Hand-over note after the visit to the limb clinic.

They fit adults who have lost the fingers and thumb of the right hand but keep a working wrist and part of the palm. They want a partial-hand prosthesis driven by the wearer's own wrist: bending it closes the hand, straightening it lets go. They expect 200 a year in this size.

The wearer:
- Wrist 50 mm wide and 37 deep; forearm 58 by 49.
- The remaining palm reaches 66 mm ahead of the wrist axis and tapers from 55 x 38 mm to 49 x 23. Every stump differs in detail.
- Bends the wrist 45 degrees with 3.5 N m in a firm grip, 6 N m at the very most.
- The other hand is sound and can make settings.

What it must do:
- Pinch small things, and also close to a full fist.
- Grip a handle with at least 10 N at firm effort, and carry 2 kg.
- Take 200 N when the wearer leans on the open palm, and 110 N on a bar pulled from the fist.
- If one digit jams, it may get the wearer's whole effort. Nothing should break.
- Last half a million grasps.
- Let the wearer change at home how far the fingers stand open.

Limits:
- 400 g complete.
- 350 mm overall length, 90 mm across the knuckles.
- Worn all day against skin and sweat, so smooth inside. Whatever touches the stump or forearm must come off for cleaning.

The maker is a small prosthetics workshop. It can't pay for hardened tooling cut for one wearer, and two technicians assemble everything by hand.

# The design

**What one wrist has to deliver**

The only input is 45 degrees of wrist at 3.5 N m, so stroke and force are both scarce. Three cases size the structure. A jammed digit takes 6 N m through one line. Leaning on the palm puts 200 N at 76 mm from the wrist axis, or 15 N m, unless the stump carries part of it. A bar pulled from the fist puts 110 / 4 = 27.5 N on each finger.

**Over the back, then under the knuckles**

When the wrist bends, the path over its back grows longer, so a tension member there is drawn. On the palm side it would go slack. A rigid rod over the back would pull the fingers open, and it can't follow the bends down to the palm side of the knuckles. I use braided polyethylene lines of 0.8 mm, which break above 700 N, in PTFE liners through the knuckle block.

An arch lifts the four finger lines 29 to 32 mm above the wrist axis, which draws 20 to 22 mm in 45 degrees. The ring finger needs 22 mm to turn its knuckle 77 degrees and its outer joint 62. At a height of 20 mm the same bend would draw only about 14.5 mm and leave the fist open.

**Two moving pieces in each finger**

A third joint would want about 5 mm more line per radian, which the wrist hasn't got. The outer two phalanges therefore merge into one curved end link.

The line's lever is 8.6 mm at a straight knuckle and about 13 mm at a bent one, against 5.2 mm at the outer joint. A load at the fingertip has levers of about 85 and 50 mm. With the knuckle bent, the line's ratio of 2.5 exceeds the load's 1.7, so the load straightens the joint onto its heels and the finger doesn't roll off the object.

Finger pitch is 19 mm, with first links up to 15.8 mm wide. With the forks' outer cheeks, that makes 78.5 mm across the knuckles; a pitch of 23 would pass the 90 mm limit.

**Hinges for a jammed finger**

At 6 N m one finger line carries about 200 N with the wrist straight. The lever shrinks as the wrist bends, so a jam at the very end of the stroke gives about 290 N (6 N m / 21 mm). The return spring sits inside the hinge and leaves only about 1 mm of tongue on each side. In plain polyamide, a 3 mm pin would press there with 290 / (2 x 1 x 3) = 48 MPa, about the material's yield.

Each first link is therefore a polyamide barrel bonded on two 1 mm plates of 304 stainless, with a brass sleeve through them at each hinge. The pin then presses the sleeve with about 12 MPa. One 3 mm axle of 303 stainless serves all four knuckles; short pins serve the other hinges.

**Springs that open without robbing the grip**

A torsion spring of 301 stainless lies round each sleeve. The heaviest finger weighs an estimated 8.8 N mm on its knuckle. The 0.7 mm knuckle spring gives 11.1 N mm/rad x 70 degrees = 13.6 N mm at rest. The outer joint has a softer spring of 0.6 mm, because one line works both hinges and the two must stay in balance on it.

**A thumb that the other hand sets**

Pinch and fist want different thumb positions. A fixed opposed thumb stops the wrist at about 14 degrees, where it meets the middle fingertip. The thumb therefore swivels 75 degrees on a boss in the palm. Two pegs in curved recesses limit it, and a rubber friction ring, loaded by a disc spring, holds it. Its line runs through the hollow pivot, so swivelling doesn't change the line's length.

This line crosses the wrist only 10.5 mm above the axis and draws 7 mm, because the thumb should move less than the fingers. The price is high tension in a jam.

**Carrying it on the arm**

Two pivots lie on the wearer's own wrist axis, with flanged polymer bushes on 8 mm stainless sleeves. Two horns on the forearm piece meet the hand's rim about 19 mm above the axis and stop extension. Leaning puts 15.2 N m / 19 mm = 800 N on the pair, about 8 MPa on their faces. Each pivot sees about 410 N; a jammed thumb can put some 720 N on the one beside its line.

A padded cotton cuff and two 30 mm straps hold the forearm piece. It ends 135 mm behind the axis, which spreads the wrist's reaction along the arm and keeps within the length.

**One key for four fingers**

Four separate adjusters would have to be matched by the wearer. Instead the finger lines share a 10 mm drum on the forearm. A spring lifts the drum's wheel into 24 teeth; a key presses it 2 mm free and turns it. One tooth moves all four lines 1.4 mm (10.8 x pi / 24). Each line has its own screw clamp on the wheel's face, for trimming by the technician.

I leave out an equaliser between the fingers. It would need up to 22 mm of differential travel on the forearm. The fingers adapt less to odd shapes, and one may take all the force.

**Making it for one wearer at a time**

The hand body follows a scan of the stump in its sock, so a mould for it would serve one person. Hand body, forearm piece, links, thumb base, arch and adjuster are laser-sintered PA12. Tight bores are sintered 0.6 mm under size and reamed. Liner channels are open at both ends so that powder can be blown out.

Fingertips and palm pad are pressed silicone; the tips' moulds serve every wearer of the size. Plates are laser-cut; pins, sleeves and pivots are turned. The inner socket is HDPE sheet drawn over the stump's cast, which is taken over a thin cotton sock so that the socket has room for one. Seven such socks, bought, go with each hand. The model's socket still has the bare stump's size, 55 x 38 mm at the mouth; it and its room in the hand body must grow by the sock's thickness all round. Screws, inserts, bushes, liners, shim and disc spring are bought.

**Building and servicing**

1. Build the digits, with springs in before plates and sleeves.
2. Push in the finger liners. Slide the fingers into the knuckle forks one by one, the axle following, and lock it with a set screw.
3. Fit the thumb from outside and its pivot from inside the body.
4. Fit the thumb's liner, socket and arch, then join hand and forearm at the two wrist pivots.
5. Thread the lines, wind them on the drum, trim and clamp them.
6. Add cuff, straps and fingertips.

Three screws free the socket, once the hand is off its wrist pivots. The straps open, and the cuff comes off with them for washing.

**Check against the brief**

- Length: met. About 307 mm at rest and 324 with the fingers straight, against 350.
- Width across the knuckles: met, 78.5 mm against 90.
- Mass: met by estimate only without the changes below, 350 g against 400. They have 50 g between them; to be weighed.
- Grip: to be tested. 3.5 N m gives 28 N a line; with a third lost to friction and the springs' torque taken off, four bent fingers press about 12 N at 70 mm from the knuckles. Nearly straight fingers give only 8 to 9 N; a handle that holds them so needs a line lever there of over 10 mm, not 8.6.
- Pinch and fist: met in movement, by the swivel. The index finger takes no part in the pinch.
- 2 kg: the palm carries it, with 20 N x 76 mm = 1.5 N m against 7.2 for the hand body. Hung on hooked fingers, 5 N at 25 mm from the joint asks 24 N of each line and the joint's spring about 3 more, nearly all of the 28 available, though friction in the liners helps to hold a weight, and the line lock below would too; to be tested.
- 110 N on a bar: met for strength at the hinges, where 27.5 N a finger and the 130 N in its line make 158 N at most, against 290 in a jam. Missed as a hold: at 25 mm from the joint it asks 130 N of each line, and 6 N m gives at most about 70, so the fingers open first. A lock on the hand's back, worked by the sound hand, must hold each finger line at 130 N and open under that pull, as straightening the wrist doesn't let go while it is on; its slip and release are to be tested.
- Leaning with 200 N: missed on paper, and to be tested. The stops' faces hold, at 8 MPa against the polyamide's 48. The forearm piece's arms take each pivot's 410 N about 6 mm off their middle. Over a section of 15 x 4.4 mm that bends them with about 51 MPa, past yield, so they need more thickness or bonded steel plates. The hand body is estimated to yield from 7.2 N m at the wrist, so this relies on the stump sharing the load: 8 N m, where the wearer's wrist has 6. The body's wrist end must be made about three times as strong, by thicker walls or bonded steel plates, at some cost in mass; 15.2 / 7.2 = 2.1 times would only just reach yield, and the 7.2 is an estimate. The model still lacks every change listed here, and can't go to a wearer before this one, the line lock and the thumb's spring.
- Jammed digit: met by the finger lines between their knots, 290 N against 700. The knots are to be tested, as they leave such a braid about half its strength and press 6.5 mm² of polyamide with up to 45 MPa, near its yield, so each needs a wider seat with a steel washer. Missed by the thumb: its line sees 570 N with the wrist straight, which overloads the knot and its seat, and about 790 N at full bend, where it can break. A preloaded spring at its forearm end must stay put in a firm pinch, yet yield below 290 N, through all 7 mm of draw; its size is to be worked out. The hand body's margin at 6 N m is only 1.2.
- Half a million grasps: the knuckle springs reach about half their tensile strength at full swing. Springs, lines, bushes and the strengthened hand body are still to be cycled.
- Opening set at home: met, by key.
- Cleaning: met by the cuff. Missed by the socket for daily use: its rim is 59 mm wide and the forearm piece's arms stand 55 apart, so the hand must come off its wrist pivots first. At home the socket is wiped in place. The wearer puts on a fresh cotton sock each day, which keeps it off the skin and goes in the wash. The clinic has yet to say whether that will do; if not, the arms must stand more than 59 mm apart.
- Skin: met. The metal heads on the skin side are smooth and flush.
- Sweat: not shown. Pins, axle and thumb pivot are of 303 stainless, which salt can pit; they must pass a salt test or change to 316.
- Fit: met at the forearm, with 58 x 49 mm inside the cuff, and at the wrist, 50 mm between arms 55 apart. Not yet at the stump, where the socket must grow by the sock's thickness.
- 200 a year: open. That is about one hand each working day for the two technicians, so a first build must be timed.

Other weak spots: only its two screws locate the arch, the line clamps hold by squeezing each line to half its thickness, with a knot behind, and need a pull test, and a middle finger let out to its stop has just 1.2 times its weight in spring torque.

design.py (build123d, millimetres) builds the pieces and their assembly, and ends with product, the parts list, where each made piece names the folder of its shop programs. Its other words: bodies: what moves as one, the first standing still; joins: how the copies of a body hold; joints: a tree, each at 0 in the pose drawn; stops: copies that meet at the end of a range; couples: gears, screws, belts and cables; springs: their two ends; cables: drawn only; order: each copy with the way it comes from, and how far; show: about six seconds of the product at work; stands: false if it is held, hung or bolted down; mounted: what a wall, door or bench holds; bends: pressed aside as the other moves; yearly: how many are made in a year; spec: the ratings, loads, sizes and flows of such a product; drives: what moves each axis; tools: tool points with their payload. Part 1 of 2:

FILE: design.py
"""Wrist-driven partial-hand prosthesis, adult right hand.

Hand frame: X toward the fingertips, Y toward the index side, Z out of the back of the hand, origin in the middle of the wrist hinge.
"""
import functools
import math
from bisect import bisect
from itertools import accumulate

from build123d import *


ROLL, HEIGHT = 30, 45.8

# ---- Digit hinges: a tongue of two steel plates on a brass sleeve, in a fork
JOINT_R, JOINT_CROWN, JOINT_GAP = 6.6, 0.7, 0.4
JOINT_SWING = 90
TONGUE_W, SLOT_W = 8.2, 9
HEEL = 8.6  # the heels on the back meet when the joint is straight
PIN_D, PIN_HOLE, PIN_EDGE = 3, 2.97, 0.3  # pressed into the cheeks, where a knurl at one end bites
REAM_STOCK = 0.6  # fits are sintered this much under size, then drilled and reamed; the pieces' functions take it as stock
PLATE_T, PLATE_H, PLATE_HOLE = 1, 9, 5
PLATE_GLUE = 0.15
SLEEVE_D, SLEEVE_BORE, SLEEVE_L, SLEEVE_EDGE = 4.97, 3.05, 8.6, 0.2  # slips into the plates with retaining compound
# springs: wire, coil radius, pitch, turns, angle between the legs as they sit, preload. The knuckle's lifts the digit, and the joint's balances it on their one line
SPRINGS = {"knuckle": (0.7, 4.5, 0.75, 7, 15, 70), "joint": (0.6, 3.4, 0.65, 8, 22, 60)}
SHORT_LEG, LEG, LEG_RELIEF = 5, 10, 3.5  # in the first link, in the fork; the short one bears only at its tip
COIL_PLAY, LEG_SLIT, LEG_POCKET = 0.25, (112, 274), (-4, -1.9)
LEAD_IN = 0.3

# A pinch holds because the line's lever is 13 mm at the knuckle and 5.2 mm at the joint, more than the ratio of the tip's levers: the load straightens the joint onto its heels.
LINE_D, TUNNEL_D = 0.8, 1.8
LINE_BEND = 5  # radius of every lip that a line slides over
KNUCKLE_EYE, THUMB_ROOT_EYE = (-10, -9.5), (-11.5, -9)  # X and Z from the hinge, where the line leaves its liner
LINE_DROP = 7.2  # where it enters the first link
KEEL_START, THUMB_KEEL_START, KEEL_R, KEEL_NOSE = 17, 11, 2.5, 5
JOINT_LEVER, GROOVE_W = 5.2, 1.4  # at the joint it lies in a groove round the tongue, as on a pulley
ANCHOR_ANGLE, ANCHOR_FLOOR, ANCHOR_BEND, KNOT_D = 60, 3.3, 3, 3.2  # from there it rises to a knot in the back of the end link
LINER_D, LINER_BORE, CHANNEL_D = 2, 1, 2.3  # PTFE tube
OUTLET_D, HOOD_R = 1.4, 2.3  # each channel ends in a shoulder that takes the line's drag on the liner
CLAMP_D, CLAMP_DEPTH, CLAMP_SLOT = 5.6, 0.4, (1, 8)  # each line ends in a turn under a washer of its own, squeezed to half

# ---- Fingers
KNUCKLE_X, KNUCKLE_Z = 100, -6
INDEX_Y, FINGER_PITCH = 27.5, 19
KNUCKLE_BALL_R, KNUCKLE_BARREL_R = 9, 5.8
MIDDLE_REST = 22  # the adjuster holds the fingers a little off their stops
# first links: length between hinges, half width, half depth at the waist
FIRST_LINKS = {"standard": (35, 7.9, 7.7), "long": (39, 7.9, 7.7), "short": (30, 7, 7.2), "thumb": (24, 7.9, 8.2)}
# end links: rows (x, half width, half depth) from hinge to tip; the silicone begins at the third row
END_LINKS = {
    "standard": [(-8, 7.9, HEEL), (3, 7.9, 8.9), (14, 8.1, 8.6), (23, 8.2, 8.6), (49.5, 7.8, 7.9)],
    "short": [(-7.6, 7, HEEL), (3, 7, HEEL), (13.5, 6.8, 7.4), (20, 6.7, 6.9), (41.5, 6.5, 6.6)],
    "thumb": [(-8, 7.9, HEEL), (3, 8, 8.9), (25, 8.2, 8.3), (30, 8.2, 8.2), (52, 8, 7.8)],
}
TIP_DROP = {"standard": 15, "short": 10, "thumb": 5}  # the fixed curl of the merged phalanges
TIP_ROUND = 14
TIP_WALL, TIP_PAD, RIB, RIBS = 2.6, 5.5, 1.1, ((4, 1), (11, 0.95))  # silicone over its peg; each rib's place and share of the peg's size
# finger: first link, end link, rest angle of the knuckle, lean of the liner
FINGERS = {"index": ("standard", "standard", 9, 22), "middle": ("long", "standard", 15, 8), "ring": ("standard", "standard", 6, -8), "little": ("short", "short", 3, -22)}
JOINT_PINS = {"standard": 15, "short": 13, "thumb": 15}
AXLE_L, AXLE_END, AXLE_HOLE, AXLE_NOSE = 77, 39.2, 3.05, (1.5, 0.5)  # one axle for all four, pushed in by hand from the index side, finger by finger
AXLE_SCREW_L, AXLE_SCREW_LEAN, AXLE_INSERT_TOP = 8, 35, 10  # the set screw that holds it, from the back

# ---- Hand body: rows (x, y0, y1, z0, z1, fullness, widest line)
RIM_X = 1
BODY_ROWS = [(RIM_X, -35, 35, -27, 23, 2.4, -2), (18, -35.5, 35, -27.5, 21.5, 2.4, -3), (45, -38.5, 36.5, -30, 16, 2.6, -7),
             (70, -38, 38, -27, 10, 3.3, -8), (90, -37.5, 39.5, -21, 4, 4.5, -7), (112, -37.5, 40, -15.5, 2.5, 6, -6)]
ROOM_ROWS = [(RIM_X - 4, -32.5, 32.5, -31, 20.6, 2.4, -2), (3, -32.6, 32.5, -27.7, 20.3, 2.4, -2), (12, -32.8, 32.5, -25.2, 19.6, 2.4, -2.5), (20, -33.2, 32.5, -25.2, 18.7, 2.4, -3),
             (45, -35.5, 33.5, -27.5, 13.5, 2.6, -7), (70, -35.5, 35.5, -24.5, 7.5, 3.3, -8), (87, -35, 36.5, -19.5, 2.3, 4.2, -7)]
# The palm side flares to a round lip, which at full flexion comes up to 21 mm under the wrist axis and just clears the skin
BEAD_ROWS = [(2.3, -35.6, 35.6, -31, 23.6, 2.4, -2), (5.5, -36, 36, -30, 24, 2.4, -2), (8.5, -36, 36, -28.8, 24, 2.4, -2), (11, -34, 34, -26.6, 22, 2.4, -2)]
LIP_ROW, LIP_R = (2.4, -34.2, 34.2, -29.9, 22, 2.4, -2), 2
NOTCH_X, NOTCH_Z, NOTCH_W = 7, -12.5, 4
PALM_FRONT = 7.8  # behind the knuckle axis
CHEEK_Y = 36  # inner face of the cheek beside the index finger
LINER_WAY = [(0, 0), (-6.5, 4.5), (-13.5, 23), (-24, 27.5)]  # through the knuckle block
CHANNEL_LEAD_IN, CHANNEL_RUN_OUT = 1.5, 10
LINER_BEND, LINER_RIB_W = 12, 5
LINER_RIB = [(6, -7), (-6, -7), (-15.2, 20.5), (-27.5, 25.5), (-27.5, 33), (6, 33)]
PAD_X, PAD_Y, PAD_Z, PAD_TILT = 76, 1, -21.6, 15
PAD_L, PAD_W, PAD_CORNERS, PAD_PROUD = 25, 58, (12, 3), 0.7
STUD_D, STUD_HEAD_D, STUD_L, STUD_NECK, STUD_LIP, STUD_HEAD, STUD_PITCH = 4, 5.6, 12, 1.5, 1, 2, 19  # three oblong buttons on the pad's back

# ---- Wrist: the wearer's is 50 wide and 37 deep, its middle 2 under the hinge; the cuff takes the fuller forearm behind it
WRIST_SWING = 45
LUG_R, LUG_IN, LUG_OUT, LUG_BLEND = 8, 34, 39.5, 4
LUG_ROWS = [(-LUG_R, 28, LUG_OUT, -LUG_R, LUG_R, 4, 0), (4, 28, LUG_OUT, -8.5, 8.5, 4, 0), (14, 28, 37, -8, 8, 3, 0), (27, 30, 34, -6, 3, 2.5, -1.5)]
ARM_R, ARM_IN, ARM_OUT = 7.5, 27.5, 31.9
ARM_WEB = [(-3, -6.5), (-14, 0.5), (-14, 4), (-5, 7.5), (0, 7)]
# A horn on each side meets the body's rim 19 above the axis and 6 off the skin: 160 N each at 6 N m. The closed fist ends the other way
HORN_Y, HORN_SIDE = (17, 25), [(RIM_X, 16), (RIM_X, 22.5), (-4, 22.5), (-21, 13.5), (-4, 13.5)]
# Screw and pivot clamp the arm between the pivot's head and the sleeve's flange; the lug's bush runs on the sleeve
BUSH_BORE, BUSH_D, BUSH_L, BUSH_FLANGE_D, BUSH_FLANGE_T = 8, 10, 5.5, 15, 1
JOURNAL_D, JOURNAL_L, JOURNAL_FLANGE_D, JOURNAL_FLANGE_T = 7.97, 6.7, 13, 1
PIVOT_D, PIVOT_HOLE, PIVOT_L, PIVOT_HEAD_D, PIVOT_HEAD_T, PIVOT_THREAD = 4.97, 5, 9.7, 12, 1, 6
WASHER_D, WASHER_BORE, WASHER_T = 9, 3.2, 0.8

# ---- M3 screws and inserts
M3, M3_CORE, M3_CLEAR, M3_SINK, M3_HEAD_ROOM = 3, 2.5, 3.4, 6.8, 6.2
M3_WASHER_D, M3_WASHER_T = 7, 0.5
INSERT_D, INSERT_L, INSERT_HOLE_L = 4, 4, 5
BUTTON_SCREWS = {"Wrist screw": 6, "Arch screw": 6, "Adjuster screw": 8, "Line screw": 5}

# ---- Arch
ARCH_X, ARCH_Z, ARCH_L, ARCH_TOP_L = 7, 23, 10, 6
ARCH_OUT, ARCH_IN = (26, 13.5), (15.5, 4.5)
ARCH_SCREW_Y, ARCH_FOOT_T, ARCH_SEAT_H = 21.2, 2.2, 7
ARCH_EYES = [(13, 29), (4.3, 32), (-4.3, 32), (-13, 29)]

# ---- Inner socket, along its own Z from the rim; its mouth is 55 x 38, 5 wider than the wrist
SOCKET_AT, SOCKET_TILT = (10.5, -1, -3), 5.5
SOCKET_L, SOCKET_WALL, SOCKET_END_R, SOCKET_EDGE, SOCKET_PLAY = 58, 2, 12, 0.8, 0.5
SOCKET_RIM, SOCKET_END = (59, 42), (53, 27)
SOCKET_SCREWS = [(1, 1, 14), (1, 1, 35), (-1, -4.5, 43)]  # back or palm, Y, distance from the rim
NUT_D, NUT_DRILL, NUT_HOLE, NUT_L, NUT_HEAD_D, NUT_EDGE = 4.59, 5.1, 4.5, 3.2, 7, 0.2  # knurled in the wall, and sunk hot until flush with the skin side
NUT_SLOT_W, NUT_SLOT_H = 5.4, 1.6  # open toward the wrist, so that the socket comes out with its nuts
SOCKET_SCREW_L, SOCKET_SCREW_SHORT, SOCKET_BOSS_D = (6, 6, 8), 0.2, 11

# ---- Thumb
BOSS_AT, BOSS_TILT = (39, 26.5, -30), 50
BOSS_R, BOSS_FACE, BOSS_WALL, BOSS_BLEND = 17.5, -0.3, -4.5, 5
BOSS_FLARE = [(18, -8), (18.9, -16), (23, -30)]
DOME_R, DOME_H, DOME_ROUND, THENAR_BLEND = 17, 19, 14, 6
THUMB_HEADING, THUMB_SWING = 36, 75
ROOT_AT, ROOT_YAW, ROOT_PITCH, THUMB_REST = (26, 10, 15), 9, 23, 15
ROOT_ROLL = 50  # turns the thumb's pad to the middle finger's: their hinges are parallel within 15 degrees
THUMB_RAMP = 20  # the notch of its joint leans so far toward the tip, so that a fingertip slides out of it
THENAR_ROWS = [(-27.5, -22.5, 2.5, -18, 1, 2.4, -9), (-16, -18.5, 6.5, -18, 5, 2.4, -7), (-6, -13, 8, -15.5, 8.3, 2.4, -3), (8, -9, 8.6, -10, 9, 2.3, 0)]
SPIGOT_D, SPIGOT_PLAY, SPIGOT_L = 13.6, 0.4, 4.2
PEG_R, PEG_ANGLE, PEG_H, PEGS = 11.2, 30, 2.3, (0, 180)
RING_D, RING_BORE, RING_T, RING_SQUEEZE = 32, 25.6, 1, 0.1
SHIM_D, SHIM_BORE, SHIM_T, SHIM_SEAT = 18, 12, 0.5, 1  # picked from 0.1 to 1 at assembly, to set the disc spring
DISC_D, DISC_BORE, DISC_T, DISC_H, DISC_SET = 16, 8.2, 0.4, 0.9, 0.3
M6, M6_INSERT_D, M6_INSERT_L = 6, 8, 6.8  # the insert's hole; its knurl is 8.7 across
SWIVEL_HEAD_D, SWIVEL_HEAD_T, SWIVEL_NECK_D, SWIVEL_THREAD_L, SWIVEL_HEX = 12, 1.8, 8, 6.8, 2.5
SWIVEL_RELIEF_D, SWIVEL_RELIEF_L, THREAD_LEAD = 4.7, 1.5, 0.6
TRUMPET_R = 4  # the pivot's bore opens in this radius, and carries the liner round its bend
KEY_HOLE_D = 4.5  # for the hexagon key, in the back of the body
DOME_TURN_Z, LINER_BUTT_Z, LINER_BUTT_GAP = 8.6, -0.5, 0.2  # the thumb's two liners meet inside the pivot
WALL_ENTRY, WALL_TOP, WALL_BEND = (-13.5, -17.6), (13, 31, 8.5), 10  # corners of the way in the side wall: across the boss, and in the hand
WALL_RIB, WALL_RIB_Y = [(-4, 4), (9, 3), (24, -17), (33, -13), (15, 14.5), (-4, 14.5)], 26.5
THUMB_EYE_X, THUMB_EYE_Y, THUMB_EYE_Z = 4.5, 29.8, 10.5  # where the thumb's line crosses the wrist
GUIDE_X, GUIDE_L, GUIDE_R = -6.5, 6, 3  # its eye on the forearm piece
POST_AT, POST_R, POST_WAIST_R, POST_WAIST_Z = (-44, 14, 29.5), 4.6, 3.8, (-1.2, -3.4)  # it takes two turns round this post before its clamp
THUMB_LINE_WAY = [(-14, 27.5, 13.5), (-24, 22.5, 20), (-35, 19, 23.5)]  # between them it lies still on the shell

# ---- Forearm: the cuff is two half rounds with a flat between them
ARM_Y, ARM_Z, CUFF_R, CUFF_FLAT, CUFF_T = -3, -4, 27.5, 9, 3
# angle from the back, front edge, rear edge; the near flap's tip is cut 8 mm back, so that the body's lip only brushes its binding at full flexion
CUFF_EDGES = {1: [(0, -30, -130), (30, -24, -130), (60, -15, -130), (90, -10, -130), (120, -16.5, -130), (145, -20, -121), (165, -27, -110), (180, -38, -104)],
              -1: [(0, -30, -130), (60, -32, -129), (100, -32, -127), (125, -32, -121), (155, -33, -109), (180, -38, -104)]}
BINDING_W, BINDING_T, BINDING_SINK = 7, 0.5, 0.35  # tape folded over every edge; its stitches draw it into the padding
SHELL_ROWS = [(-135, -37, 31, -33.5, 25.5, 2.2, ARM_Z), (-131, -40, 34, -36.5, 28.5, 2.2, ARM_Z), (-125, -40, 34, -36.5, 28.5, 2.2, ARM_Z), (-117, -37.7, 31.7, -34.5, 26.5, 2.2, ARM_Z),
              (-70, -37.7, 31.7, -34.5, 28, 2.2, ARM_Z), (-32, -37.7, 31.7, -34.5, 26.5, 2.2, ARM_Z), (-26, -37.5, 31.7, -34.5, 26.3, 2.2, ARM_Z), (-9, -32, 31.5, -34, 26, 2.1, ARM_Z), (0, -31.5, 31.5, -34, 26, 2.1, ARM_Z)]
SHELL_NECK = [(-30, 0), (-23, 1.3), (-16, 3.9), (-9, 5.9), (2, 6)]  # how far the inside narrows toward the wrist
SHELL_SIDE = [(-2, -5), (-12, 2), (-136, 2), (-136, 40), (-3, 40), (-3, 4)]  # the shell's outline from the side
SHELL_BAY = (28, 16)  # cut out of its back between the horns, for the lines and the wrist
STRAP_X, STRAP_W, STRAP_T = (-52, -91), 30, 1.5
BAR_R, BAR_OUT, BAR_ANGLE, BAR_TAIL, WINDOW_Z = 2, 31.05, 62, 15, 16.5  # the straps' bars, a teardrop in section
STRAP_PLAY = 0.15  # hooks and loops between the layers
STRAP_ENDS = (149, 108)  # the long end and the short one, from the back

# ---- Adjuster: a spring lifts the wheel into 24 teeth, and the key presses it free
SEAT_X, SEAT_Z = -70, 30
HOUSING_R, HOUSING_BORE, HOUSING_H, HOUSING_TOP = 15.6, 26.8, 14.8, 1.8
EAR_OUT, EAR_ANGLE, EAR_R, EAR_T = 19.5, -30, 4.5, 3.5
WHEEL_D, DRUM_D, DRUM_FLANGE_D, STEM_D, WHEEL_HEAD_D, WHEEL_TOP, WHEEL_PLAY = 26, 10, 18, 8.4, 22.6, 16.4, 0.25
WHEEL_PUSH, STEM_SEAT = 2, 5
DRUM_Z, DRUM_H, FLANGE_T = 3.4, 7, 1.2
# Each finger's line lies on the drum for 225 degrees or more, and rises through a hole of its own to a clamp on the wheel's face, where it is trimmed
DRUM_ORDER, DRUM_WRAP, DRUM_LAY = ("index", "little", "middle", "ring"), 225, 0.85
RISER_D, RISER_R, CLAMP_R = 1.6, 6, 7.6
TEETH, TOOTH_H, TOOTH_ROOT_D = 24, 1.6, 23.4
FAIRLEAD_W, FAIRLEAD_H = 9, 9.4  # open below, so that the housing lifts off the lines
KEY_AF, KEY_DEPTH, KEY_NECK, KEY_WING = 6, 4, 3.5, (22, 5, 9)
LOCK_SPRING_D, LOCK_WIRE, LOCK_COILS, LOCK_FITTED, LOCK_FREE = 5.4, 0.6, 5, 8.5, 11

# ---- Places
HAND = Pos(0, 0, HEIGHT) * Rot(0, 0, 180) * Rot(90 - ROLL, 0, 0)
ABOUT = Rot(0, 0, 180)
ALONG_Y, ALONG_X = Rot(-90, 0, 0), Rot(0, 90, 0)
ON_BASE = (Align.CENTER, Align.CENTER, Align.MIN)
UNDER = (Align.CENTER, Align.CENTER, Align.MAX)
FINGER_Y = {name: INDEX_Y - k * FINGER_PITCH for k, name in enumerate(FINGERS)}
KNUCKLES = {name: Pos(KNUCKLE_X, y, KNUCKLE_Z) for name, y in FINGER_Y.items()}
AXLE_SCREW = KNUCKLES["middle"] * Pos(0, -FINGER_PITCH / 2, 0) * Rot(0, -AXLE_SCREW_LEAN, 0)
LINERS = {name: KNUCKLES[name] * Pos(KNUCKLE_EYE[0], 0, KNUCKLE_EYE[1]) * Rot(FINGERS[name][3], 0, 0) for name in FINGERS}
# in an end link: where the line leaves the tongue's groove and meets the fork's wall, Z along it
ANCHOR = Rot(0, 90 - ANCHOR_ANGLE, 0) * Pos(JOINT_LEVER, 0, math.sqrt((JOINT_R + JOINT_GAP) ** 2 - JOINT_LEVER ** 2))
BOSS = Pos(*BOSS_AT) * Rot(180 + BOSS_TILT, 0, 0)
SWIVEL = BOSS * Rot(0, 0, THUMB_HEADING)
ROOT = Pos(*ROOT_AT) * Rot(0, 0, ROOT_YAW) * Rot(0, -ROOT_PITCH, 0) * Rot(-ROOT_ROLL, 0, 0)
PAD = Pos(PAD_X, PAD_Y, PAD_Z) * Rot(0, -PAD_TILT, 0) * Rot(180, 0, 0)
ARCH = Pos(ARCH_X, 0, ARCH_Z)
SOCKET = Pos(*SOCKET_AT) * Rot(0, 90 + SOCKET_TILT, 0)
LAY_R = (DRUM_D + LINE_D) / 2
SEAT = Pos(SEAT_X, -LAY_R, SEAT_Z)  # the lines leave the drum on the hand's middle line
EARS = [Rot(0, 0, EAR_ANGLE) * Pos(side * EAR_OUT, 0, 0) for side in (1, -1)]
CLAMPS = [Rot(0, 0, 90 * k) * Pos(CLAMP_R, 0, WHEEL_TOP) for k in range(len(FINGERS))]
POST = Pos(*POST_AT)
WRIST_SIDES = [Rot(-90, 0, 0), Rot(90, 0, 0)]  # Z points outward along the wrist axis
SOCKET_DRAFT = math.degrees(math.atan((SOCKET_RIM[1] - SOCKET_END[1]) / 2 / SOCKET_L))
# on the socket's outer face, Z outward, X toward the rim
SOCKET_SPOTS = [Pos(0, y, 0) * Rot(0, 0, 90 + 90 * side) * Pos(SOCKET_RIM[1] / 2 - z * math.tan(math.radians(SOCKET_DRAFT)), 0, z) * Rot(0, 90 - SOCKET_DRAFT, 0) for side, y, z in SOCKET_SCREWS]


def polar(r, degrees):
    return r * math.cos(math.radians(degrees)), r * math.sin(math.radians(degrees))


def point(place, *xyz):
    return (place * Pos(*xyz)).position


# ======== Sculpted solids

def section(x, y0, y1, z0, z1, n, mid):
    """The outline across X at x: y0 to y1 wide at height mid, z0 to z1 high. n: 2 is an ellipse, 6 nearly square."""
    y, half, edges = (y0 + y1) / 2, (y1 - y0) / 2, []
    for high in (z1 - mid, z0 - mid):
        turns = [k * math.pi / 200 for k in range(201)]
        fine = [(y + half * math.copysign(abs(math.cos(t)) ** (2 / n), math.cos(t)), mid + high * max(math.sin(t), 0) ** (2 / n)) for t in turns]
        fine[-1] = (y0, mid)
        run = [0, *accumulate(math.dist(a, b) for a, b in zip(fine, fine[1:]))]
        spots = [(bisect(run, s := run[-1] * k / 12) - 1, s) for k in range(1, 12)]
        between = [[a + (b - a) * (s - run[i]) / (run[i + 1] - run[i]) for a, b in zip(fine[i], fine[i + 1])] for i, s in spots]
        ways = [Vector(0, 0, math.copysign(run[-1] / 12, way * high)) for way in (1, -1)]
        edges.append(Edge.make_spline([Vector(x, *p) for p in (fine[0], *between, fine[-1])], ways, parameters=list(range(13)), scale=False))
    return Wire(edges)


def rounded(row, depth, how):
    """Rows that close an end over depth: a "dome", a barrel about "y", or "flat" with an edge of that radius."""
    x, y0, y1, z0, z1, n, mid = row
    y, rows = (y0 + y1) / 2, []
    for f in (0.12, 0.2, 0.3, 0.4, 0.5, 0.6, 0.7, 0.8, 0.87, 0.93, 0.97, 0.99, 1):
        fy, fz = {"dome": (f, f), "y": (1, f), "flat": (1, 1)}[how]
        edge = abs(depth) * (1 - f) * (how == "flat")
        rows.append((x + depth * (1 - math.sqrt(1 - f * f)), y + (y0 - y) * fy + edge, y + (y1 - y) * fy - edge, mid + (z0 - mid) * fz + edge, mid + (z1 - mid) * fz - edge, n, mid))
    return rows


def even(rows, count, step):
    """count rows at even steps, on curves that pass through the given ones and never overshoot them."""
    steps = [step(a, b) for a, b in zip(rows, rows[1:])]
    rates = [[(v - u) / h for u, v in zip(a, b)] for a, b, h in zip(rows, rows[1:], steps)]
    slopes = [rates[0], *([2 * p * q / (p + q) if p * q > 0 else 0 for p, q in zip(a, b)] for a, b in zip(rates, rates[1:])), rates[-1]]
    out = []
    for i in range(count):
        s, k = i * sum(steps) / (count - 1), 0
        while k < len(steps) - 1 and s > steps[k]:
            s, k = s - steps[k], k + 1
        t, h = s / steps[k], steps[k]
        out.append([(1 + 2 * t) * (1 - t) ** 2 * a + t * (1 - t) ** 2 * h * p + t * t * (3 - 2 * t) * b + t * t * (t - 1) * h * q for a, b, p, q in zip(rows[k], rows[k + 1], slopes[k], slopes[k + 1])])
    return out


def sculpt(rows, start=None, end=None, count=20, sag=lambda x: 0):
    """A smooth solid along X through rows (x, y0, y1, z0, z1, n, mid). start, end: (depth, how) rounds that end. sag curves it toward -Z."""
    if start:
        rows = rounded(rows[0], *start) + rows[1:]
    if end:
        rows = rows[:-1] + rounded(rows[-1], -end[0], end[1])[::-1]
    rows = even(rows, count, lambda a, b: math.hypot(b[0] - a[0], max(abs(v - u) for u, v in zip(a[1:5], b[1:5]))))
    return Solid.make_loft([section(x, y0, y1, z0 - sag(x), z1 - sag(x), n, mid - sag(x)) for x, y0, y1, z0, z1, n, mid in rows])


def fan(r, start, end):
    """A sector about the origin, counter-clockwise from start to end."""
    with BuildSketch() as sketch:
        with BuildLine():
            Polyline(polar(r, start), (0, 0), polar(r, end))
            ThreePointArc(polar(r, start), polar(r, (start + end) / 2), polar(r, end))
        make_face()
    return sketch.sketch


def disc(r):
    with BuildSketch() as sketch:
        Circle(r)
    return sketch.sketch


def outline(*corners):
    with BuildSketch() as sketch:
        Polygon(*corners, align=None)
    return sketch.sketch


def across(sketch, y0, y1):
    """A sketch in X and Z, drawn out from y0 to y1."""
    with BuildPart() as prism:
        extrude(sketch.moved(Plane.XZ.offset(-y0).location), y1 - y0, dir=(0, 1, 0))
    return prism.part


def bent(corners, radius):
    with BuildLine() as way:
        FilletPolyline(*corners, radius=radius)
    return way.wire()


def tube(way, d, bore=0):
    with BuildPart() as swept:
        with BuildSketch(Plane(way @ 0, z_dir=way % 0)):
            Circle(d / 2)
            if bore:
                Circle(bore / 2, mode=Mode.SUBTRACT)
        sweep(path=way)
    return swept.part


def turned(*profile):
    """A solid of revolution about Z from corners (r, z)."""
    with BuildPart() as solid:
        with BuildSketch(Plane.XZ):
            Polygon(*profile, align=None)
        revolve(axis=Axis.Z)
    return solid.part


def bore(d, depth, above=0):
    """A hole down from z = 0, with its lead-in."""
    mouth = [(d / 2 + LEAD_IN, above)] if above else []
    return turned((0, -depth), (d / 2, -depth), (d / 2, -LEAD_IN), (d / 2 + LEAD_IN, 0), *mouth, (0, above))


def bell(d, angle, bend=LINE_BEND, run=0.5):
    """A mouth that opens toward +Z from a throat of d: an arc through that angle, then a cone."""
    def lip(a):
        return d / 2 + bend - polar(bend, a)[0], polar(bend, a)[1]

    rim = lip(angle)[0] + polar(run, angle)[1], lip(angle)[1] + polar(run, angle)[0]
    with BuildPart() as mouth:
        with BuildSketch(Plane.XZ):
            with BuildLine():
                ThreePointArc(lip(0), lip(angle / 2), lip(angle))
                Polyline(lip(angle), rim, (0, rim[1]), (0, 0), lip(0))
            make_face()
        revolve(axis=Axis.Z)
    return mouth.part


def eye(reach):
    """A line's eye along X, bell-mouthed both ways."""
    flare = TUNNEL_D / 2 + LINE_BEND - math.sqrt(LINE_BEND ** 2 - reach ** 2)
    with BuildPart() as hole:
        with BuildSketch(Plane.XZ):
            with BuildLine():
                lip = ThreePointArc((-reach, flare), (0, TUNNEL_D / 2), (reach, flare))
                Polyline(lip @ 0, (-reach, 0), (reach, 0), lip @ 1)
            make_face()
        revolve(axis=Axis.X)
    return hole.part


def way_in(way):
    """At the start of a liner, Z out of it."""
    return Plane(way @ 0, z_dir=-(way % 0)).location


def way_out(way):
    """At the end of a liner, Z along it."""
    return Plane(way @ 1, z_dir=way % 1).location


def clamp_seat():
    """Down from z = 0: the insert's hole, round it the recess in which a washer squeezes a line, and the slot by which that comes and goes."""
    with BuildPart() as seat:
        Cylinder(INSERT_D / 2, INSERT_HOLE_L, align=UNDER)
        Cylinder(CLAMP_D / 2, 2 * CLAMP_DEPTH)
        with Locations((-CLAMP_D / 2 + CLAMP_SLOT[0] / 2 - 0.1, 0)):
            Box(*CLAMP_SLOT, 2 * CLAMP_DEPTH)
    return seat.part


# ======== Digits

FLEX_FACE = 180 + JOINT_SWING / 2  # the two slanted faces on the palm side meet at full flexion


def spring_width(kind):
    _, _, pitch, turns, legs, _ = SPRINGS[kind]
    return pitch * (turns + legs / 360)


def leg_seat(kind):
    wire, radius, *_ = SPRINGS[kind]
    return radius + wire / 2


def fork_slot(kind, rest):
    """Room for a tongue that comes from +X, a lead-in for the pin in each cheek, and the funnel whose roof the spring's leg presses."""
    roof = [tuple(Vector(x, leg_seat(kind)).rotate(Axis.Z, SPRINGS[kind][4] - rest))[:2] for x in (0, -LEG - 1)]
    (_, _), (far, high) = roof
    wide, narrow, depth = PIN_D / 2 + LEAD_IN, PIN_D / 2 - LEAD_IN, SLOT_W / 2 + 2 * LEAD_IN
    with BuildPart() as slot:
        add(across(disc(JOINT_R + JOINT_GAP), -SLOT_W / 2, SLOT_W / 2))
        add(ALONG_Y * turned((0, -depth), (narrow, -depth), (wide, -SLOT_W / 2), (wide, SLOT_W / 2), (narrow, depth), (0, depth)))
        add(across(outline((0, high - 5), *roof, (far, high - 1.8)), *LEG_POCKET))
    return slot.part


def fork_swing(half, ramp=0):
    """What the next link sweeps round a fork's cheeks."""
    return across(fan(24, FLEX_FACE - ramp, 450) - disc(JOINT_R), -half, half)


def pin_hole(half, d):
    """A hole along Y through both cheeks, with a lead-in at each end."""
    r, flare, out = d / 2, 1.5, half + 5
    return ALONG_Y * turned((0, -out), (r + flare, -out), (r + flare, -half - flare), (r, -half), (r, half), (r + flare, half + flare), (r + flare, out), (0, out))


def tongue():
    """The crowned head at each end of a first link."""
    with BuildPart() as head:
        with BuildSketch():
            with BuildLine():
                crown = ThreePointArc((JOINT_R - JOINT_CROWN, -TONGUE_W / 2), (JOINT_R, 0), (JOINT_R - JOINT_CROWN, TONGUE_W / 2))
                Polyline(crown @ 0, (0, -TONGUE_W / 2), (0, TONGUE_W / 2), crown @ 1)
            make_face()
        revolve(axis=Axis.Y)
    return head.part


def link_ends(size):
    return [Location(), Pos(FIRST_LINKS[size][0], 0, 0) * ABOUT]


def keel_start(size):
    return THUMB_KEEL_START if size == "thumb" else KEEL_START


def joint_ramp(size):
    return THUMB_RAMP if size == "thumb" else 0


def keel_way(size):
    """The line in a first link: straight from the keel's mouth to the groove round the tongue."""
    return Edge.make_line((keel_start(size), 0, -LINE_DROP), (FIRST_LINKS[size][0], 0, -JOINT_LEVER))


def first_link(size):
    length, half, depth = FIRST_LINKS[size]
    rows = [(-1, -half, half, -depth, HEEL, 2.5, 0), (length / 2, 0.2 - half, half - 0.2, -depth, depth, 2.4, 0), (length + 1, -half, half, -depth, HEEL, 2.5, 0)]
    keel = [(x, -half / 2 - 1, half / 2 + 1, -LINE_DROP - KEEL_R, -1, 2, -4) for x in (keel_start(size) - 3.5, length - 2)]
    inner, way = TONGUE_W / 2 - PLATE_T, keel_way(size)
    with BuildPart() as link:
        add(sculpt(rows, count=8))
        add(sculpt(keel, start=(KEEL_NOSE, "dome"), count=16))
        for end, ramp in zip(link_ends(size), (0, joint_ramp(size))):
            add(end * across(fan(16, 90, 540 - FLEX_FACE - ramp), -12, 12), mode=Mode.SUBTRACT)
            for side in (1, -1):  # shoulders round the fork's cheeks
                add(end * across(disc(JOINT_R + JOINT_GAP), side * TONGUE_W / 2, side * 12), mode=Mode.SUBTRACT)
            add(end * tongue())
        with Locations((length / 2, 0, 0)):  # hollow, with a groove for each plate
            Box(length, 2 * inner, 2 * leg_seat("joint"), mode=Mode.SUBTRACT)
            with GridLocations(0, 2 * inner + PLATE_T, 1, 2):
                Box(2 * length, PLATE_T + 2 * PLATE_GLUE, PLATE_H + 2 * PLATE_GLUE, mode=Mode.SUBTRACT)
        with Locations((0, inner, 0)):  # the knuckle's spring stands higher than a plate's groove, so its room is open on the side that it goes in from
            Box(SHORT_LEG + 1.5, inner + TONGUE_W / 2, leg_seat("knuckle"), align=(Align.MIN, Align.MAX, Align.MIN), mode=Mode.SUBTRACT)
        for end, kind, mouth in zip(link_ends(size), SPRINGS, (TONGUE_W / 2, inner)):  # room for the coil, and a slit whose end keeps the long leg wound up until it enters its fork
            with BuildSketch(mode=Mode.PRIVATE) as slit:
                add(fan(8, *LEG_SLIT))
                with Locations((0, leg_seat(kind) + COIL_PLAY / 2)):
                    Rectangle(20, 20, align=(Align.CENTER, Align.MAX), mode=Mode.INTERSECT)
            add(end * across(disc(leg_seat(kind) + COIL_PLAY), -mouth, inner), mode=Mode.SUBTRACT)
            with Locations(end):
                Box(LEG_RELIEF, 2 * inner, leg_seat(kind) + COIL_PLAY + 0.05, align=(Align.MIN, Align.CENTER, Align.MIN), mode=Mode.SUBTRACT)
            add(end * across(slit.sketch, LEG_POCKET[1], -SLOT_W / 2), mode=Mode.SUBTRACT)
        # the line: an open groove, a bell mouth, a straight tunnel in the keel, and the groove round the tongue
        add(across(outline((4.5, -12), (4.5, -LINE_DROP), (keel_start(size), TUNNEL_D / 2 - LINE_DROP - 0.1), (keel_start(size), -12)), -TUNNEL_D / 2, TUNNEL_D / 2), mode=Mode.SUBTRACT)
        add(way_in(way) * Pos(0, 0, -2) * bell(TUNNEL_D - 0.1, 25), mode=Mode.SUBTRACT)
        with Locations(way_in(way)):
            Cylinder(TUNNEL_D / 2, way.length - 3.5, align=UNDER, mode=Mode.SUBTRACT)
        add(Pos(length, 0, 0) * across(fan(JOINT_R + JOINT_GAP, -130, 20) - disc(JOINT_LEVER - LINE_D / 2), -GROOVE_W / 2, GROOVE_W / 2), mode=Mode.SUBTRACT)
    return link.part


def link_plate(size):
    length = FIRST_LINKS[size][0]
    with BuildPart() as plate:
        with BuildSketch():
            SlotCenterPoint((length / 2, 0), (0, 0), PLATE_H)
            with Locations((0, 0), (length, 0)):
                Circle(PLATE_HOLE / 2, mode=Mode.SUBTRACT)
        extrude(amount=PLATE_T)
    return plate.part


def end_rows(size):
    return [(x, -half, half, -deep, deep, 2.2, 0) for x, half, deep in END_LINKS[size]]


def curl(size):
    return lambda x: TIP_DROP[size] * (max(x, 0) / END_LINKS[size][-1][0]) ** 1.4


def peg_line(size):
    """Root and direction of the peg that carries the silicone tip."""
    first, last = (Vector(x, 0, -curl(size)(x)) for x in (END_LINKS[size][2][0], END_LINKS[size][-1][0] - 2 * TIP_PAD))
    return first, (last - first).normalized()


def peg(size, back=0):
    """An oval, tapered peg with two square-backed ribs that key the silicone on."""
    x, half, deep = END_LINKS[size][2]
    root, way = peg_line(size)
    length = END_LINKS[size][-1][0] - x - TIP_PAD
    ribs = [step for s, f in RIBS for step in ((s, f, 0), (s + 0.4, f, RIB), (s + 1.4, f, RIB), (s + 4, f - 0.06, 0))]
    steps = [(-back, 1, 0), *ribs, (length - 2, 0.75, 0), (length - 0.6, 0.55, 0), (length, 0.3, 0)]
    ovals = [Wire.make_ellipse((deep - TIP_WALL + 0.2) * f + rib, (half - TIP_WALL) * f + rib, Plane(root + way * (s / way.X), x_dir=(0, 0, 1), z_dir=(1, 0, 0))) for s, f, rib in steps]
    return Solid.make_loft(ovals, ruled=True)


def end_link(size, stock=0):
    rows = end_rows(size)
    with BuildPart() as link:
        add(sculpt(rows[:3], start=(-rows[0][0], "dome"), sag=curl(size)))
        add(peg(size, 1))
        add(ABOUT * fork_swing(12, joint_ramp(size)), mode=Mode.SUBTRACT)
        add(ABOUT * fork_slot("joint", THUMB_REST if size == "thumb" else MIDDLE_REST), mode=Mode.SUBTRACT)
        add(pin_hole(JOINT_PINS[size] / 2, PIN_HOLE - stock), mode=Mode.SUBTRACT)
        # the line's anchor: a rounded mouth, a short hole, and a pocket for the knot that opens on the back
        add(ANCHOR * Pos(0, 0, 1.2) * Rot(180, 0, 0) * bell(TUNNEL_D - 0.5, 35, ANCHOR_BEND, 1.5), mode=Mode.SUBTRACT)
        with Locations(ANCHOR):
            Cylinder(OUTLET_D / 2, 10, align=ON_BASE, mode=Mode.SUBTRACT)
        with Locations(ANCHOR * Pos(0, 0, ANCHOR_FLOOR)):
            Cylinder(KNOT_D / 2, 10, align=ON_BASE, mode=Mode.SUBTRACT)
    return link.part


@functools.cache
def tip_skin(size):
    return sculpt(end_rows(size)[2:], end=(TIP_ROUND, "dome"), count=26, sag=curl(size))


def fingertip(size):
    with BuildPart() as tip:
        add(tip_skin(size))
        add(peg(size, 1), mode=Mode.SUBTRACT)
    return tip.part


def make_first_link():
    return first_link("standard")


def make_long_first_link():
    return first_link("long")


def make_short_first_link():
    return first_link("short")


def make_thumb_first_link():
    return first_link("thumb")


def make_link_plate():
    return link_plate("standard")


def make_long_link_plate():
    return link_plate("long")


def make_short_link_plate():
    return link_plate("short")


def make_thumb_link_plate():
    return link_plate("thumb")


def make_end_link():
    return end_link("standard")


def make_short_end_link():
    return end_link("short")


def make_thumb_end_link():
    return end_link("thumb")


def make_fingertip():
    return fingertip("standard")


def make_short_fingertip():
    return fingertip("short")


def make_thumb_tip():
    return fingertip("thumb")


def make_sleeve():
    with BuildPart() as sleeve:
        Cylinder(SLEEVE_D / 2, SLEEVE_L, align=ON_BASE)
        Hole(SLEEVE_BORE / 2)
        chamfer(sleeve.edges().filter_by(GeomType.CIRCLE), SLEEVE_EDGE)
    return sleeve.part


def hinge_pin(length):
    """Knurled at its +Z end, which goes in last; a punch on the other end drives it out."""
    with BuildPart() as pin:
        Cylinder(PIN_D / 2, length, align=ON_BASE)
        chamfer(pin.edges().filter_by(GeomType.CIRCLE), PIN_EDGE)
    return pin.part


def make_joint_pin():
    return hinge_pin(JOINT_PINS["standard"])


def make_short_joint_pin():
    return hinge_pin(JOINT_PINS["short"])


def make_knuckle_axle():
    """Its +Z end is tapered, to find each sleeve in turn."""
    with BuildPart() as axle:
        add(turned((0, 0), (PIN_D / 2 - PIN_EDGE, 0), (PIN_D / 2, PIN_EDGE), (PIN_D / 2, AXLE_L - AXLE_NOSE[0]), (PIN_D / 2 - AXLE_NOSE[1], AXLE_L), (0, AXLE_L)))
    return axle.part


def spring_coil(kind):
    """The coil's centre line about Y. It starts on the back, where the first leg comes from +X."""
    _, radius, pitch, *_ = SPRINGS[kind]
    return Edge.make_helix(pitch, spring_width(kind), radius).moved(Plane((0, spring_width(kind) / 2, 0), x_dir=(0, 0, 1), z_dir=(0, -1, 0)).location)


def spring_tips(kind):
    coil = spring_coil(kind)
    return coil @ 0 + Vector(SHORT_LEG, 0, 0), coil @ 1 + Vector(-LEG, 0, 0).rotate(Axis.Y, -SPRINGS[kind][4])


def torsion_spring(kind):
    coil, (first, last) = spring_coil(kind), spring_tips(kind)
    turns = [coil.trim(k / 15, (k + 1) / 15) for k in range(15)]
    with BuildPart() as spring:
        with BuildSketch(Plane(first, z_dir=(-1, 0, 0))):
            Circle(SPRINGS[kind][0] / 2)
        sweep(path=Wire([Edge.make_line(first, coil @ 0), *turns, Edge.make_line(coil @ 1, last)]))
    return spring.part


def make_knuckle_spring():
    return torsion_spring("knuckle")


def make_return_spring():
    return torsion_spring("joint")


# ======== Thumb base

def dome_way(lead_in=0):
    """The thumb's line from the root hinge into the hollow pivot, in one bend."""
    mouth, turn = point(ROOT, THUMB_ROOT_EYE[0], 0, THUMB_ROOT_EYE[1]), Vector(0, 0, DOME_TURN_Z)
    return bent([mouth + (mouth - turn).normalized() * lead_in, turn, (0, 0, LINER_BUTT_Z)], LINE_BEND)


def make_thumb_base(stock=0):
    with BuildPart() as base:
        with BuildSketch(Plane.XZ):
            Rectangle(DOME_R, DOME_H, align=(Align.MIN, Align.MIN))
            fillet(vertices().group_by(Axis.Y)[-1].sort_by(Axis.X)[-1], DOME_ROUND)
        revolve(axis=Axis.Z, revolution_arc=360)
        add(Pos(*ROOT_AT) * sculpt(THENAR_ROWS, end=(THENAR_ROWS[-1][0], "dome")))
        fillet([e for e in base.edges(Select.NEW) if e.center().Z > 0.1], THENAR_BLEND)
        Box(100, 100, 20, align=UNDER, mode=Mode.SUBTRACT)
        add(ROOT * fork_swing(14), mode=Mode.SUBTRACT)
        add(ROOT * fork_slot("knuckle", 0), mode=Mode.SUBTRACT)
        add(ROOT * pin_hole(JOINT_PINS["thumb"] / 2, PIN_HOLE - stock), mode=Mode.SUBTRACT)
        add(turned((0, 0), (0, -SPIGOT_L), (SPIGOT_D / 2 - LEAD_IN, -SPIGOT_L), (SPIGOT_D / 2, LEAD_IN - SPIGOT_L), (SPIGOT_D / 2, 0)))
        for angle in PEGS:  # stop pegs
            extrude(fan(PEG_R, angle, angle + PEG_ANGLE), PEG_H, dir=(0, 0, -1))
        add(Pos(0, 0, -SPIGOT_L) * Rot(180, 0, 0) * bore(M6_INSERT_D, M6_INSERT_L + 0.8), mode=Mode.SUBTRACT)
        add(tube(dome_way(CHANNEL_LEAD_IN), CHANNEL_D), mode=Mode.SUBTRACT)
        add(way_in(dome_way()) * bell(CHANNEL_D - 0.1, 40, run=3), mode=Mode.SUBTRACT)
    return base.part


SWIVEL_NECK_L = SHIM_T + DISC_H - DISC_SET - BOSS_WALL - SPIGOT_L
SWIVEL_FOOT = -SWIVEL_NECK_L - SWIVEL_HEAD_T


def make_thumb_pivot():
    """A hollow shoulder screw, z = 0 on its shoulder. The hexagon bore takes the key first and the liners afterwards."""
    with BuildPart() as pivot:
        Cylinder(SWIVEL_NECK_D / 2, SWIVEL_NECK_L, align=UNDER)
        with Locations((0, 0, -SWIVEL_NECK_L)):
            Cylinder(SWIVEL_HEAD_D / 2, SWIVEL_HEAD_T, align=UNDER)
        chamfer(pivot.edges().sort_by(Axis.Z)[0], LEAD_IN)
        Cylinder(SWIVEL_RELIEF_D / 2, SWIVEL_RELIEF_L, align=ON_BASE)
        with Locations((0, 0, SWIVEL_THREAD_L)):
            Cylinder(M6 / 2, SWIVEL_THREAD_L - SWIVEL_RELIEF_L, align=UNDER)
        chamfer(pivot.edges().sort_by(Axis.Z)[-1], THREAD_LEAD)
        with BuildSketch():
            RegularPolygon(SWIVEL_HEX / 2, 6, major_radius=False)
        extrude(amount=10, both=True, mode=Mode.SUBTRACT)
        with BuildSketch(Plane.XZ):
            with Locations((0, SWIVEL_FOOT)):
                Rectangle(SWIVEL_HEX / 2 + TRUMPET_R - 0.01, TRUMPET_R, align=(Align.MIN, Align.MIN))
            with Locations((SWIVEL_HEX / 2 + TRUMPET_R - 0.01, SWIVEL_FOOT + TRUMPET_R)):
                Circle(TRUMPET_R, mode=Mode.SUBTRACT)
        revolve(axis=Axis.Z, mode=Mode.SUBTRACT)
    return pivot.part


def make_friction_ring():
    with BuildPart() as ring:
        Cylinder(RING_D / 2, RING_T, align=ON_BASE)
        Hole(RING_BORE / 2)
    return ring.part


# ======== Hand body

def liner_way(lead_in=0):
    first, second, *rest = (Vector(x, 0, z) for x, z in LINER_WAY)
    return bent([first + (first - second).normalized() * lead_in, second, *rest], LINER_BEND)


def channel(way, outlet):
    """A liner's channel, and the narrower outlet for its line."""
    with BuildPart() as room:
        add(tube(way, CHANNEL_D))
        with Locations(way_out(way) * Pos(0, 0, -1)):
            Cylinder(OUTLET_D / 2, 1 + outlet, align=ON_BASE)
    return room.part


def thumb_liner_way():
    """Out of the pivot over its trumpet, straight into the side wall, and inside that to the eye above the wrist hinge."""
    low = SWIVEL_FOOT - SPIGOT_L - LINER_D / 2
    corners = [point(BOSS, 0, 0, LINER_BUTT_Z - LINER_BUTT_GAP), point(BOSS, 0, 0, low), point(BOSS, *WALL_ENTRY, low), WALL_TOP, (THUMB_EYE_X, THUMB_EYE_Y, THUMB_EYE_Z)]
    return bent(corners, [TRUMPET_R + SWIVEL_HEX / 2, WALL_BEND, WALL_BEND])


def pad_outline(play=0):
    with BuildSketch() as sketch:
        Rectangle(PAD_L + 2 * play, PAD_W + 2 * play)
        for side, radius in zip((0, -1), PAD_CORNERS):
            fillet(sketch.vertices().group_by(Axis.X)[side], radius + play)
    return sketch.sketch


def studs(play):
    """Each has a neck, a square-backed lip and a chamfered nose."""
    with BuildPart() as buttons:
        for wide, top, depth in ((STUD_D, 0.2, STUD_NECK + 0.2), (STUD_HEAD_D, -STUD_NECK, STUD_HEAD + play)):
            with BuildSketch(Plane.XY.offset(top)), GridLocations(0, STUD_PITCH, 1, 3):
                SlotCenterToCenter(STUD_L, wide + 2 * play)
            extrude(amount=-depth)
        chamfer(buttons.edges().group_by(Axis.Z)[0], STUD_HEAD - STUD_LIP)
    return buttons.part


def socket_screw_top(k):
    """How far above the socket's outer face the head of screw k ends; its tip stays short of the skin."""
    return SOCKET_SCREW_L[k] + SOCKET_SCREW_SHORT - SOCKET_WALL


def arch_seats():
    """A block under each foot of the arch; its rear face is the wrist's stop."""
    with BuildPart() as seats:
        with BuildSketch(Plane.XY.offset(ARCH_Z)):
            with Locations((ARCH_X, ARCH_SCREW_Y), (ARCH_X, -ARCH_SCREW_Y)):
                Circle(ARCH_L / 2)
                Rectangle(ARCH_X - RIM_X, ARCH_L, align=(Align.MAX, Align.CENTER))
        extrude(amount=-ARCH_SEAT_H)
    return seats.part


def rim_lip():
    """The round lip on the palm side, from notch to notch."""
    curve = section(*LIP_ROW).edges().sort_by(Axis.Z)[0]
    ends = [k / 100 for k in range(101) if (curve @ (k / 100)).Z < NOTCH_Z]
    return tube(Wire([curve.trim(ends[0], ends[-1])]), 2 * LIP_R)

def make_hand_body(stock=0):
    axis = Pos(KNUCKLE_X, 0, KNUCKLE_Z)
    with BuildPart() as room:  # for the socket; what is left standing in it carries pad, liners and screws
        add(sculpt(ROOM_ROWS, end=(4, "flat"), count=30))
        add(across(outline(*WALL_RIB), WALL_RIB_Y, 45), mode=Mode.SUBTRACT)
        with Locations(PAD * Pos(0, 0, -2)):
            Box(PAD_L + 4, PAD_W + 4, 10, align=ON_BASE, mode=Mode.SUBTRACT)
        with BuildSketch(PAD), GridLocations(0, STUD_PITCH, 1, 3):
            SlotCenterToCenter(STUD_L, STUD_HEAD_D + 3.2)
        extrude(amount=-STUD_NECK - STUD_HEAD - 1.2, mode=Mode.SUBTRACT)
        for place in LINERS.values():
            add(place * across(outline(*LINER_RIB), -LINER_RIB_W / 2, LINER_RIB_W / 2), mode=Mode.SUBTRACT)
        add(SOCKET * stump(-SOCKET_PLAY, 0.5))
        with Locations([SOCKET * spot for spot in SOCKET_SPOTS]):
            Cylinder(SOCKET_BOSS_D / 2, 12, align=ON_BASE, mode=Mode.SUBTRACT)
    with BuildPart() as bead:
        add(sculpt(BEAD_ROWS, count=10))
        split(bisect_by=Plane.XY.offset(NOTCH_Z), keep=Keep.BOTTOM)
    with BuildPart() as boss:
        with BuildSketch(Plane.XZ):
            with BuildLine():
                flank = Spline((BOSS_R, BOSS_FACE), *BOSS_FLARE)
                Polyline(flank @ 0, (0, BOSS_FACE), (0, BOSS_FLARE[-1][1]), flank @ 1)
            make_face()
        revolve(axis=Axis.Z)
    with BuildPart() as body:
        add(sculpt(BODY_ROWS, end=(9, "y"), count=30))
        add(BOSS * Rot(0, 0, -90) * boss.part)
        fillet(body.edges(Select.NEW), BOSS_BLEND)
        lug = sculpt(LUG_ROWS, start=(LUG_R, "y"))
        for shape in (lug, lug.mirror(Plane.XZ)):
            add(shape)
            fillet([e for e in body.edges(Select.NEW) if e.center().X > RIM_X + 0.5], LUG_BLEND)
        add(bead.part)
        for place in LINERS.values():  # a hood over each liner's end
            add(place * way_out(liner_way()) * turned((0, -15), (HOOD_R - 1, -15), (HOOD_R, -9), (HOOD_R, 0.5), (HOOD_R - 0.8, 1.5), (0, 1.5)))
        add(room.part, mode=Mode.SUBTRACT)
        add(rim_lip())
        add(arch_seats())
        with BuildSketch(SOCKET):  # the socket's way in
            SlotOverall(*(size + 2 * SOCKET_PLAY for size in SOCKET_RIM), rotation=90)
        extrude(amount=-20, mode=Mode.SUBTRACT)

        # knuckles: a ball for each finger, slotted to a fork
        with BuildSketch(mode=Mode.PRIVATE) as clear:
            add(fan(25, FLEX_FACE, 450))
            with Locations((-PALM_FRONT, 0)):
                Rectangle(50, 60, align=(Align.MIN, Align.CENTER), mode=Mode.INTERSECT)
        add(axis * across(clear.sketch, -45, CHEEK_Y), mode=Mode.SUBTRACT)
        with BuildPart(mode=Mode.PRIVATE) as balls:
            with Locations(list(KNUCKLES.values())):
                Sphere(KNUCKLE_BALL_R, rotation=(90, 0, 0))
            add(axis * across(disc(KNUCKLE_BARREL_R), FINGER_Y["little"], CHEEK_Y + 1))
            add(axis * fork_swing(45), mode=Mode.SUBTRACT)
        add(balls.part)
        for name, (_, _, rest, _) in FINGERS.items():
            add(KNUCKLES[name] * fork_slot("knuckle", rest), mode=Mode.SUBTRACT)
            add(LINERS[name] * channel(liner_way(CHANNEL_LEAD_IN), CHANNEL_RUN_OUT), mode=Mode.SUBTRACT)
            add(LINERS[name] * way_in(liner_way()) * bell(CHANNEL_D - 0.1, 36, run=2.5), mode=Mode.SUBTRACT)
        add(axis * Pos(0, AXLE_END - AXLE_L / 2, 0) * pin_hole(AXLE_L / 2, AXLE_HOLE - stock), mode=Mode.SUBTRACT)
        add(AXLE_SCREW * Pos(0, 0, AXLE_INSERT_TOP) * bore(INSERT_D, INSERT_HOLE_L, 8), mode=Mode.SUBTRACT)
        with Locations(AXLE_SCREW):
            Cylinder(M3_CLEAR / 2, AXLE_INSERT_TOP, align=ON_BASE, mode=Mode.SUBTRACT)

        # wrist: room for the arms' round heads, bush seats, and a notch beside each lug
        add(across(outline((RIM_X, 12), (-12, 12), (-12, NOTCH_Z), (RIM_X, NOTCH_Z)), -LUG_IN, LUG_IN), mode=Mode.SUBTRACT)
        add(across(disc(ARM_R + JOINT_GAP), -LUG_IN, LUG_IN), mode=Mode.SUBTRACT)
        for side in WRIST_SIDES:
            add(side * Pos(0, 0, LUG_IN) * Rot(180, 0, 0) * bore(BUSH_D - stock, 10), mode=Mode.SUBTRACT)
        with BuildSketch(Plane.XZ):
            with Locations((0, NOTCH_Z)):
                SlotOverall(2 * NOTCH_X, NOTCH_W)
        extrude(amount=45, both=True, mode=Mode.SUBTRACT)

        # thumb swivel: bearing, recess for the friction ring, arcs for the stop pegs, seat for shim and spring
        add(BOSS * Pos(0, 0, BOSS_FACE) * bore(SPIGOT_D + SPIGOT_PLAY, 6), mode=Mode.SUBTRACT)
        add(BOSS * turned(*((d / 2, z) for d, z in ((RING_BORE - 0.4, 0), (RING_BORE - 0.4, RING_SQUEEZE - RING_T), (RING_D + 0.4, RING_SQUEEZE - RING_T), (RING_D + 0.4, 0)))), mode=Mode.SUBTRACT)
        for angle in PEGS:
            extrude(SWIVEL * fan(PEG_R + JOINT_GAP, angle - THUMB_SWING, angle + PEG_ANGLE), -PEG_H - JOINT_GAP, mode=Mode.SUBTRACT)
        with Locations(BOSS * Pos(0, 0, BOSS_WALL - SHIM_SEAT)):
            Cylinder(BOSS_R - 3.5, 15, align=UNDER, mode=Mode.SUBTRACT)
            Cylinder((SHIM_D + SPIGOT_PLAY) / 2, SHIM_SEAT, align=ON_BASE, mode=Mode.SUBTRACT)
            Cylinder(KEY_HOLE_D / 2, 80, align=UNDER, mode=Mode.SUBTRACT)
        add(channel(thumb_liner_way(), 3), mode=Mode.SUBTRACT)
        add(way_out(thumb_liner_way()) * Pos(0, 0, 0.5) * bell(OUTLET_D - 0.1, 30, run=2), mode=Mode.SUBTRACT)

        extrude(PAD * pad_outline(0.15), 8, mode=Mode.SUBTRACT)
        add(PAD * studs(0.05), mode=Mode.SUBTRACT)
        for side in (1, -1):
            add(ARCH * Pos(0, side * ARCH_SCREW_Y, 0) * bore(INSERT_D, INSERT_HOLE_L), mode=Mode.SUBTRACT)
        for k, spot in enumerate(SOCKET_SPOTS):
            top = socket_screw_top(k) + 0.04
            add(SOCKET * spot * turned((0, 0), (M3_CLEAR / 2, 0), (M3_CLEAR / 2, top - (M3_SINK - M3_CLEAR) / 2), (M3_SINK / 2, top), (M3_SINK / 2, 15), (0, 15)), mode=Mode.SUBTRACT)
            with BuildSketch(SOCKET * spot * Pos(0, 0, NUT_SLOT_H)):
                SlotCenterPoint((SOCKET_BOSS_D / 4, 0), (0, 0), NUT_SLOT_W)
            extrude(amount=-NUT_SLOT_H - 0.2, mode=Mode.SUBTRACT)
    return body.part


def make_palm_pad():
    crown = sculpt([(x, y0 - PAD_PROUD, y1 + PAD_PROUD, z0 - PAD_PROUD, z1, n, mid) for x, y0, y1, z0, z1, n, mid in BODY_ROWS[2:]], count=10)
    with BuildPart() as pad:
        extrude(pad_outline(), 8, taper=2)
        add(PAD.inverse() * crown, mode=Mode.INTERSECT)
        add(studs(0))
    return pad.part


def make_arch():
    with BuildPart() as arch:
        with BuildSketch(Plane.YZ):
            Ellipse(*ARCH_OUT)
            Ellipse(*ARCH_IN, mode=Mode.SUBTRACT)
        extrude(amount=ARCH_L / 2, both=True)
        add(across(outline((-ARCH_L / 2, 0), (ARCH_L / 2, 0), (ARCH_TOP_L / 2, ARCH_OUT[1] + 1), (-ARCH_TOP_L / 2, ARCH_OUT[1] + 1)), -30, 30), mode=Mode.INTERSECT)
        fillet([e for e in arch.edges() if e.bounding_box().max.Z > 5 and abs(e.center().X) > 2], 1)
        for side in (1, -1):
            with Locations((0, side * ARCH_SCREW_Y, ARCH_FOOT_T)):
                Cylinder(M3_HEAD_ROOM / 2, 20, align=ON_BASE, mode=Mode.SUBTRACT)
                Cylinder(M3_CLEAR / 2, 10, mode=Mode.SUBTRACT)
        for y, z in ARCH_EYES:
            add(Pos(0, y, z - ARCH_Z) * eye(LINE_BEND - 0.3), mode=Mode.SUBTRACT)
    return arch.part


def stump(inset, below=0):
    """The socket's outside, or with inset its inside, which is the cast of the stump."""
    with BuildPart() as cast:
        for z in (-below, SOCKET_L - inset):
            wide, deep = (a + (b - a) * z / SOCKET_L - 2 * inset for a, b in zip(SOCKET_RIM, SOCKET_END))
            with BuildSketch(Plane.XY.offset(z)):
                SlotOverall(wide, deep, rotation=90)
        loft(ruled=True)
        fillet(cast.edges().group_by(Axis.Z)[-1], SOCKET_END_R - inset)
    return cast.part


def make_socket(sunk=True):
    """sunk: the heated nuts have sunk the seats of their heads, and the melt has closed the drilled holes round their knurls."""
    with BuildPart() as socket:
        add(stump(0))
        add(stump(SOCKET_WALL, 1), mode=Mode.SUBTRACT)
        fillet(socket.edges().group_by(Axis.Z)[0], SOCKET_EDGE)
        with Locations([spot * Pos(0, 0, -SOCKET_WALL - 0.2) for spot in SOCKET_SPOTS]):
            Cylinder((NUT_HOLE if sunk else NUT_DRILL) / 2, 2 * SOCKET_WALL, align=ON_BASE, mode=Mode.SUBTRACT)
            if sunk:
                Cone(NUT_HEAD_D / 2 + 0.2, 0, NUT_HEAD_D / 2 + 0.2, align=ON_BASE, mode=Mode.SUBTRACT)
    return socket.part


def make_socket_nut():
    """z = 0 on the skin side, where the head's rim and the thread's mouth are broken."""
    rim, mouth = NUT_HEAD_D / 2 - NUT_EDGE, M3 / 2 + NUT_EDGE
    with BuildPart() as nut:
        add(turned((mouth, 0), (rim - NUT_EDGE / 2, 0), (rim, NUT_EDGE / 2), (rim, NUT_EDGE), (NUT_D / 2, (NUT_HEAD_D - NUT_D) / 2), (NUT_D / 2, NUT_L - LEAD_IN), (NUT_D / 2 - LEAD_IN, NUT_L), (M3 / 2, NUT_L), (M3 / 2, NUT_EDGE)))
    return nut.part


def make_wrist_pivot():
    """A tapped post with a smooth flat head for the skin side; z = 0 under the head."""
    floor = PIVOT_L - PIVOT_THREAD - 1.2
    with BuildPart() as post:
        Cylinder(PIVOT_HEAD_D / 2, PIVOT_HEAD_T, align=UNDER)
        Cylinder(PIVOT_D / 2, PIVOT_L, align=ON_BASE)
        rims = post.edges().filter_by(GeomType.CIRCLE).sort_by(Axis.Z)
        chamfer([rims[0], rims[-1]], LEAD_IN)
        with Locations((0, 0, PIVOT_L)):
            Cylinder(M3 / 2, PIVOT_THREAD, align=UNDER, mode=Mode.SUBTRACT)
        add(turned((0, PIVOT_L), (M3_CORE / 2, PIVOT_L), (M3_CORE / 2, floor), (0, floor - 0.3 * M3_CORE)), mode=Mode.SUBTRACT)  # the tap drill runs on, and ends in its point
    return post.part


def make_wrist_sleeve():
    """z = 0 on the flange's face, which bears on the arm."""
    with BuildPart() as sleeve:
        Cylinder(JOURNAL_FLANGE_D / 2, JOURNAL_FLANGE_T, align=ON_BASE)
        Cylinder(JOURNAL_D / 2, JOURNAL_L, align=ON_BASE)
        Hole(PIVOT_HOLE / 2)
        rims = sleeve.edges().filter_by(GeomType.CIRCLE).group_by(Axis.Z)
        chamfer([*rims[0], rims[-1].sort_by(SortBy.RADIUS)[-1]], LEAD_IN)
    return sleeve.part
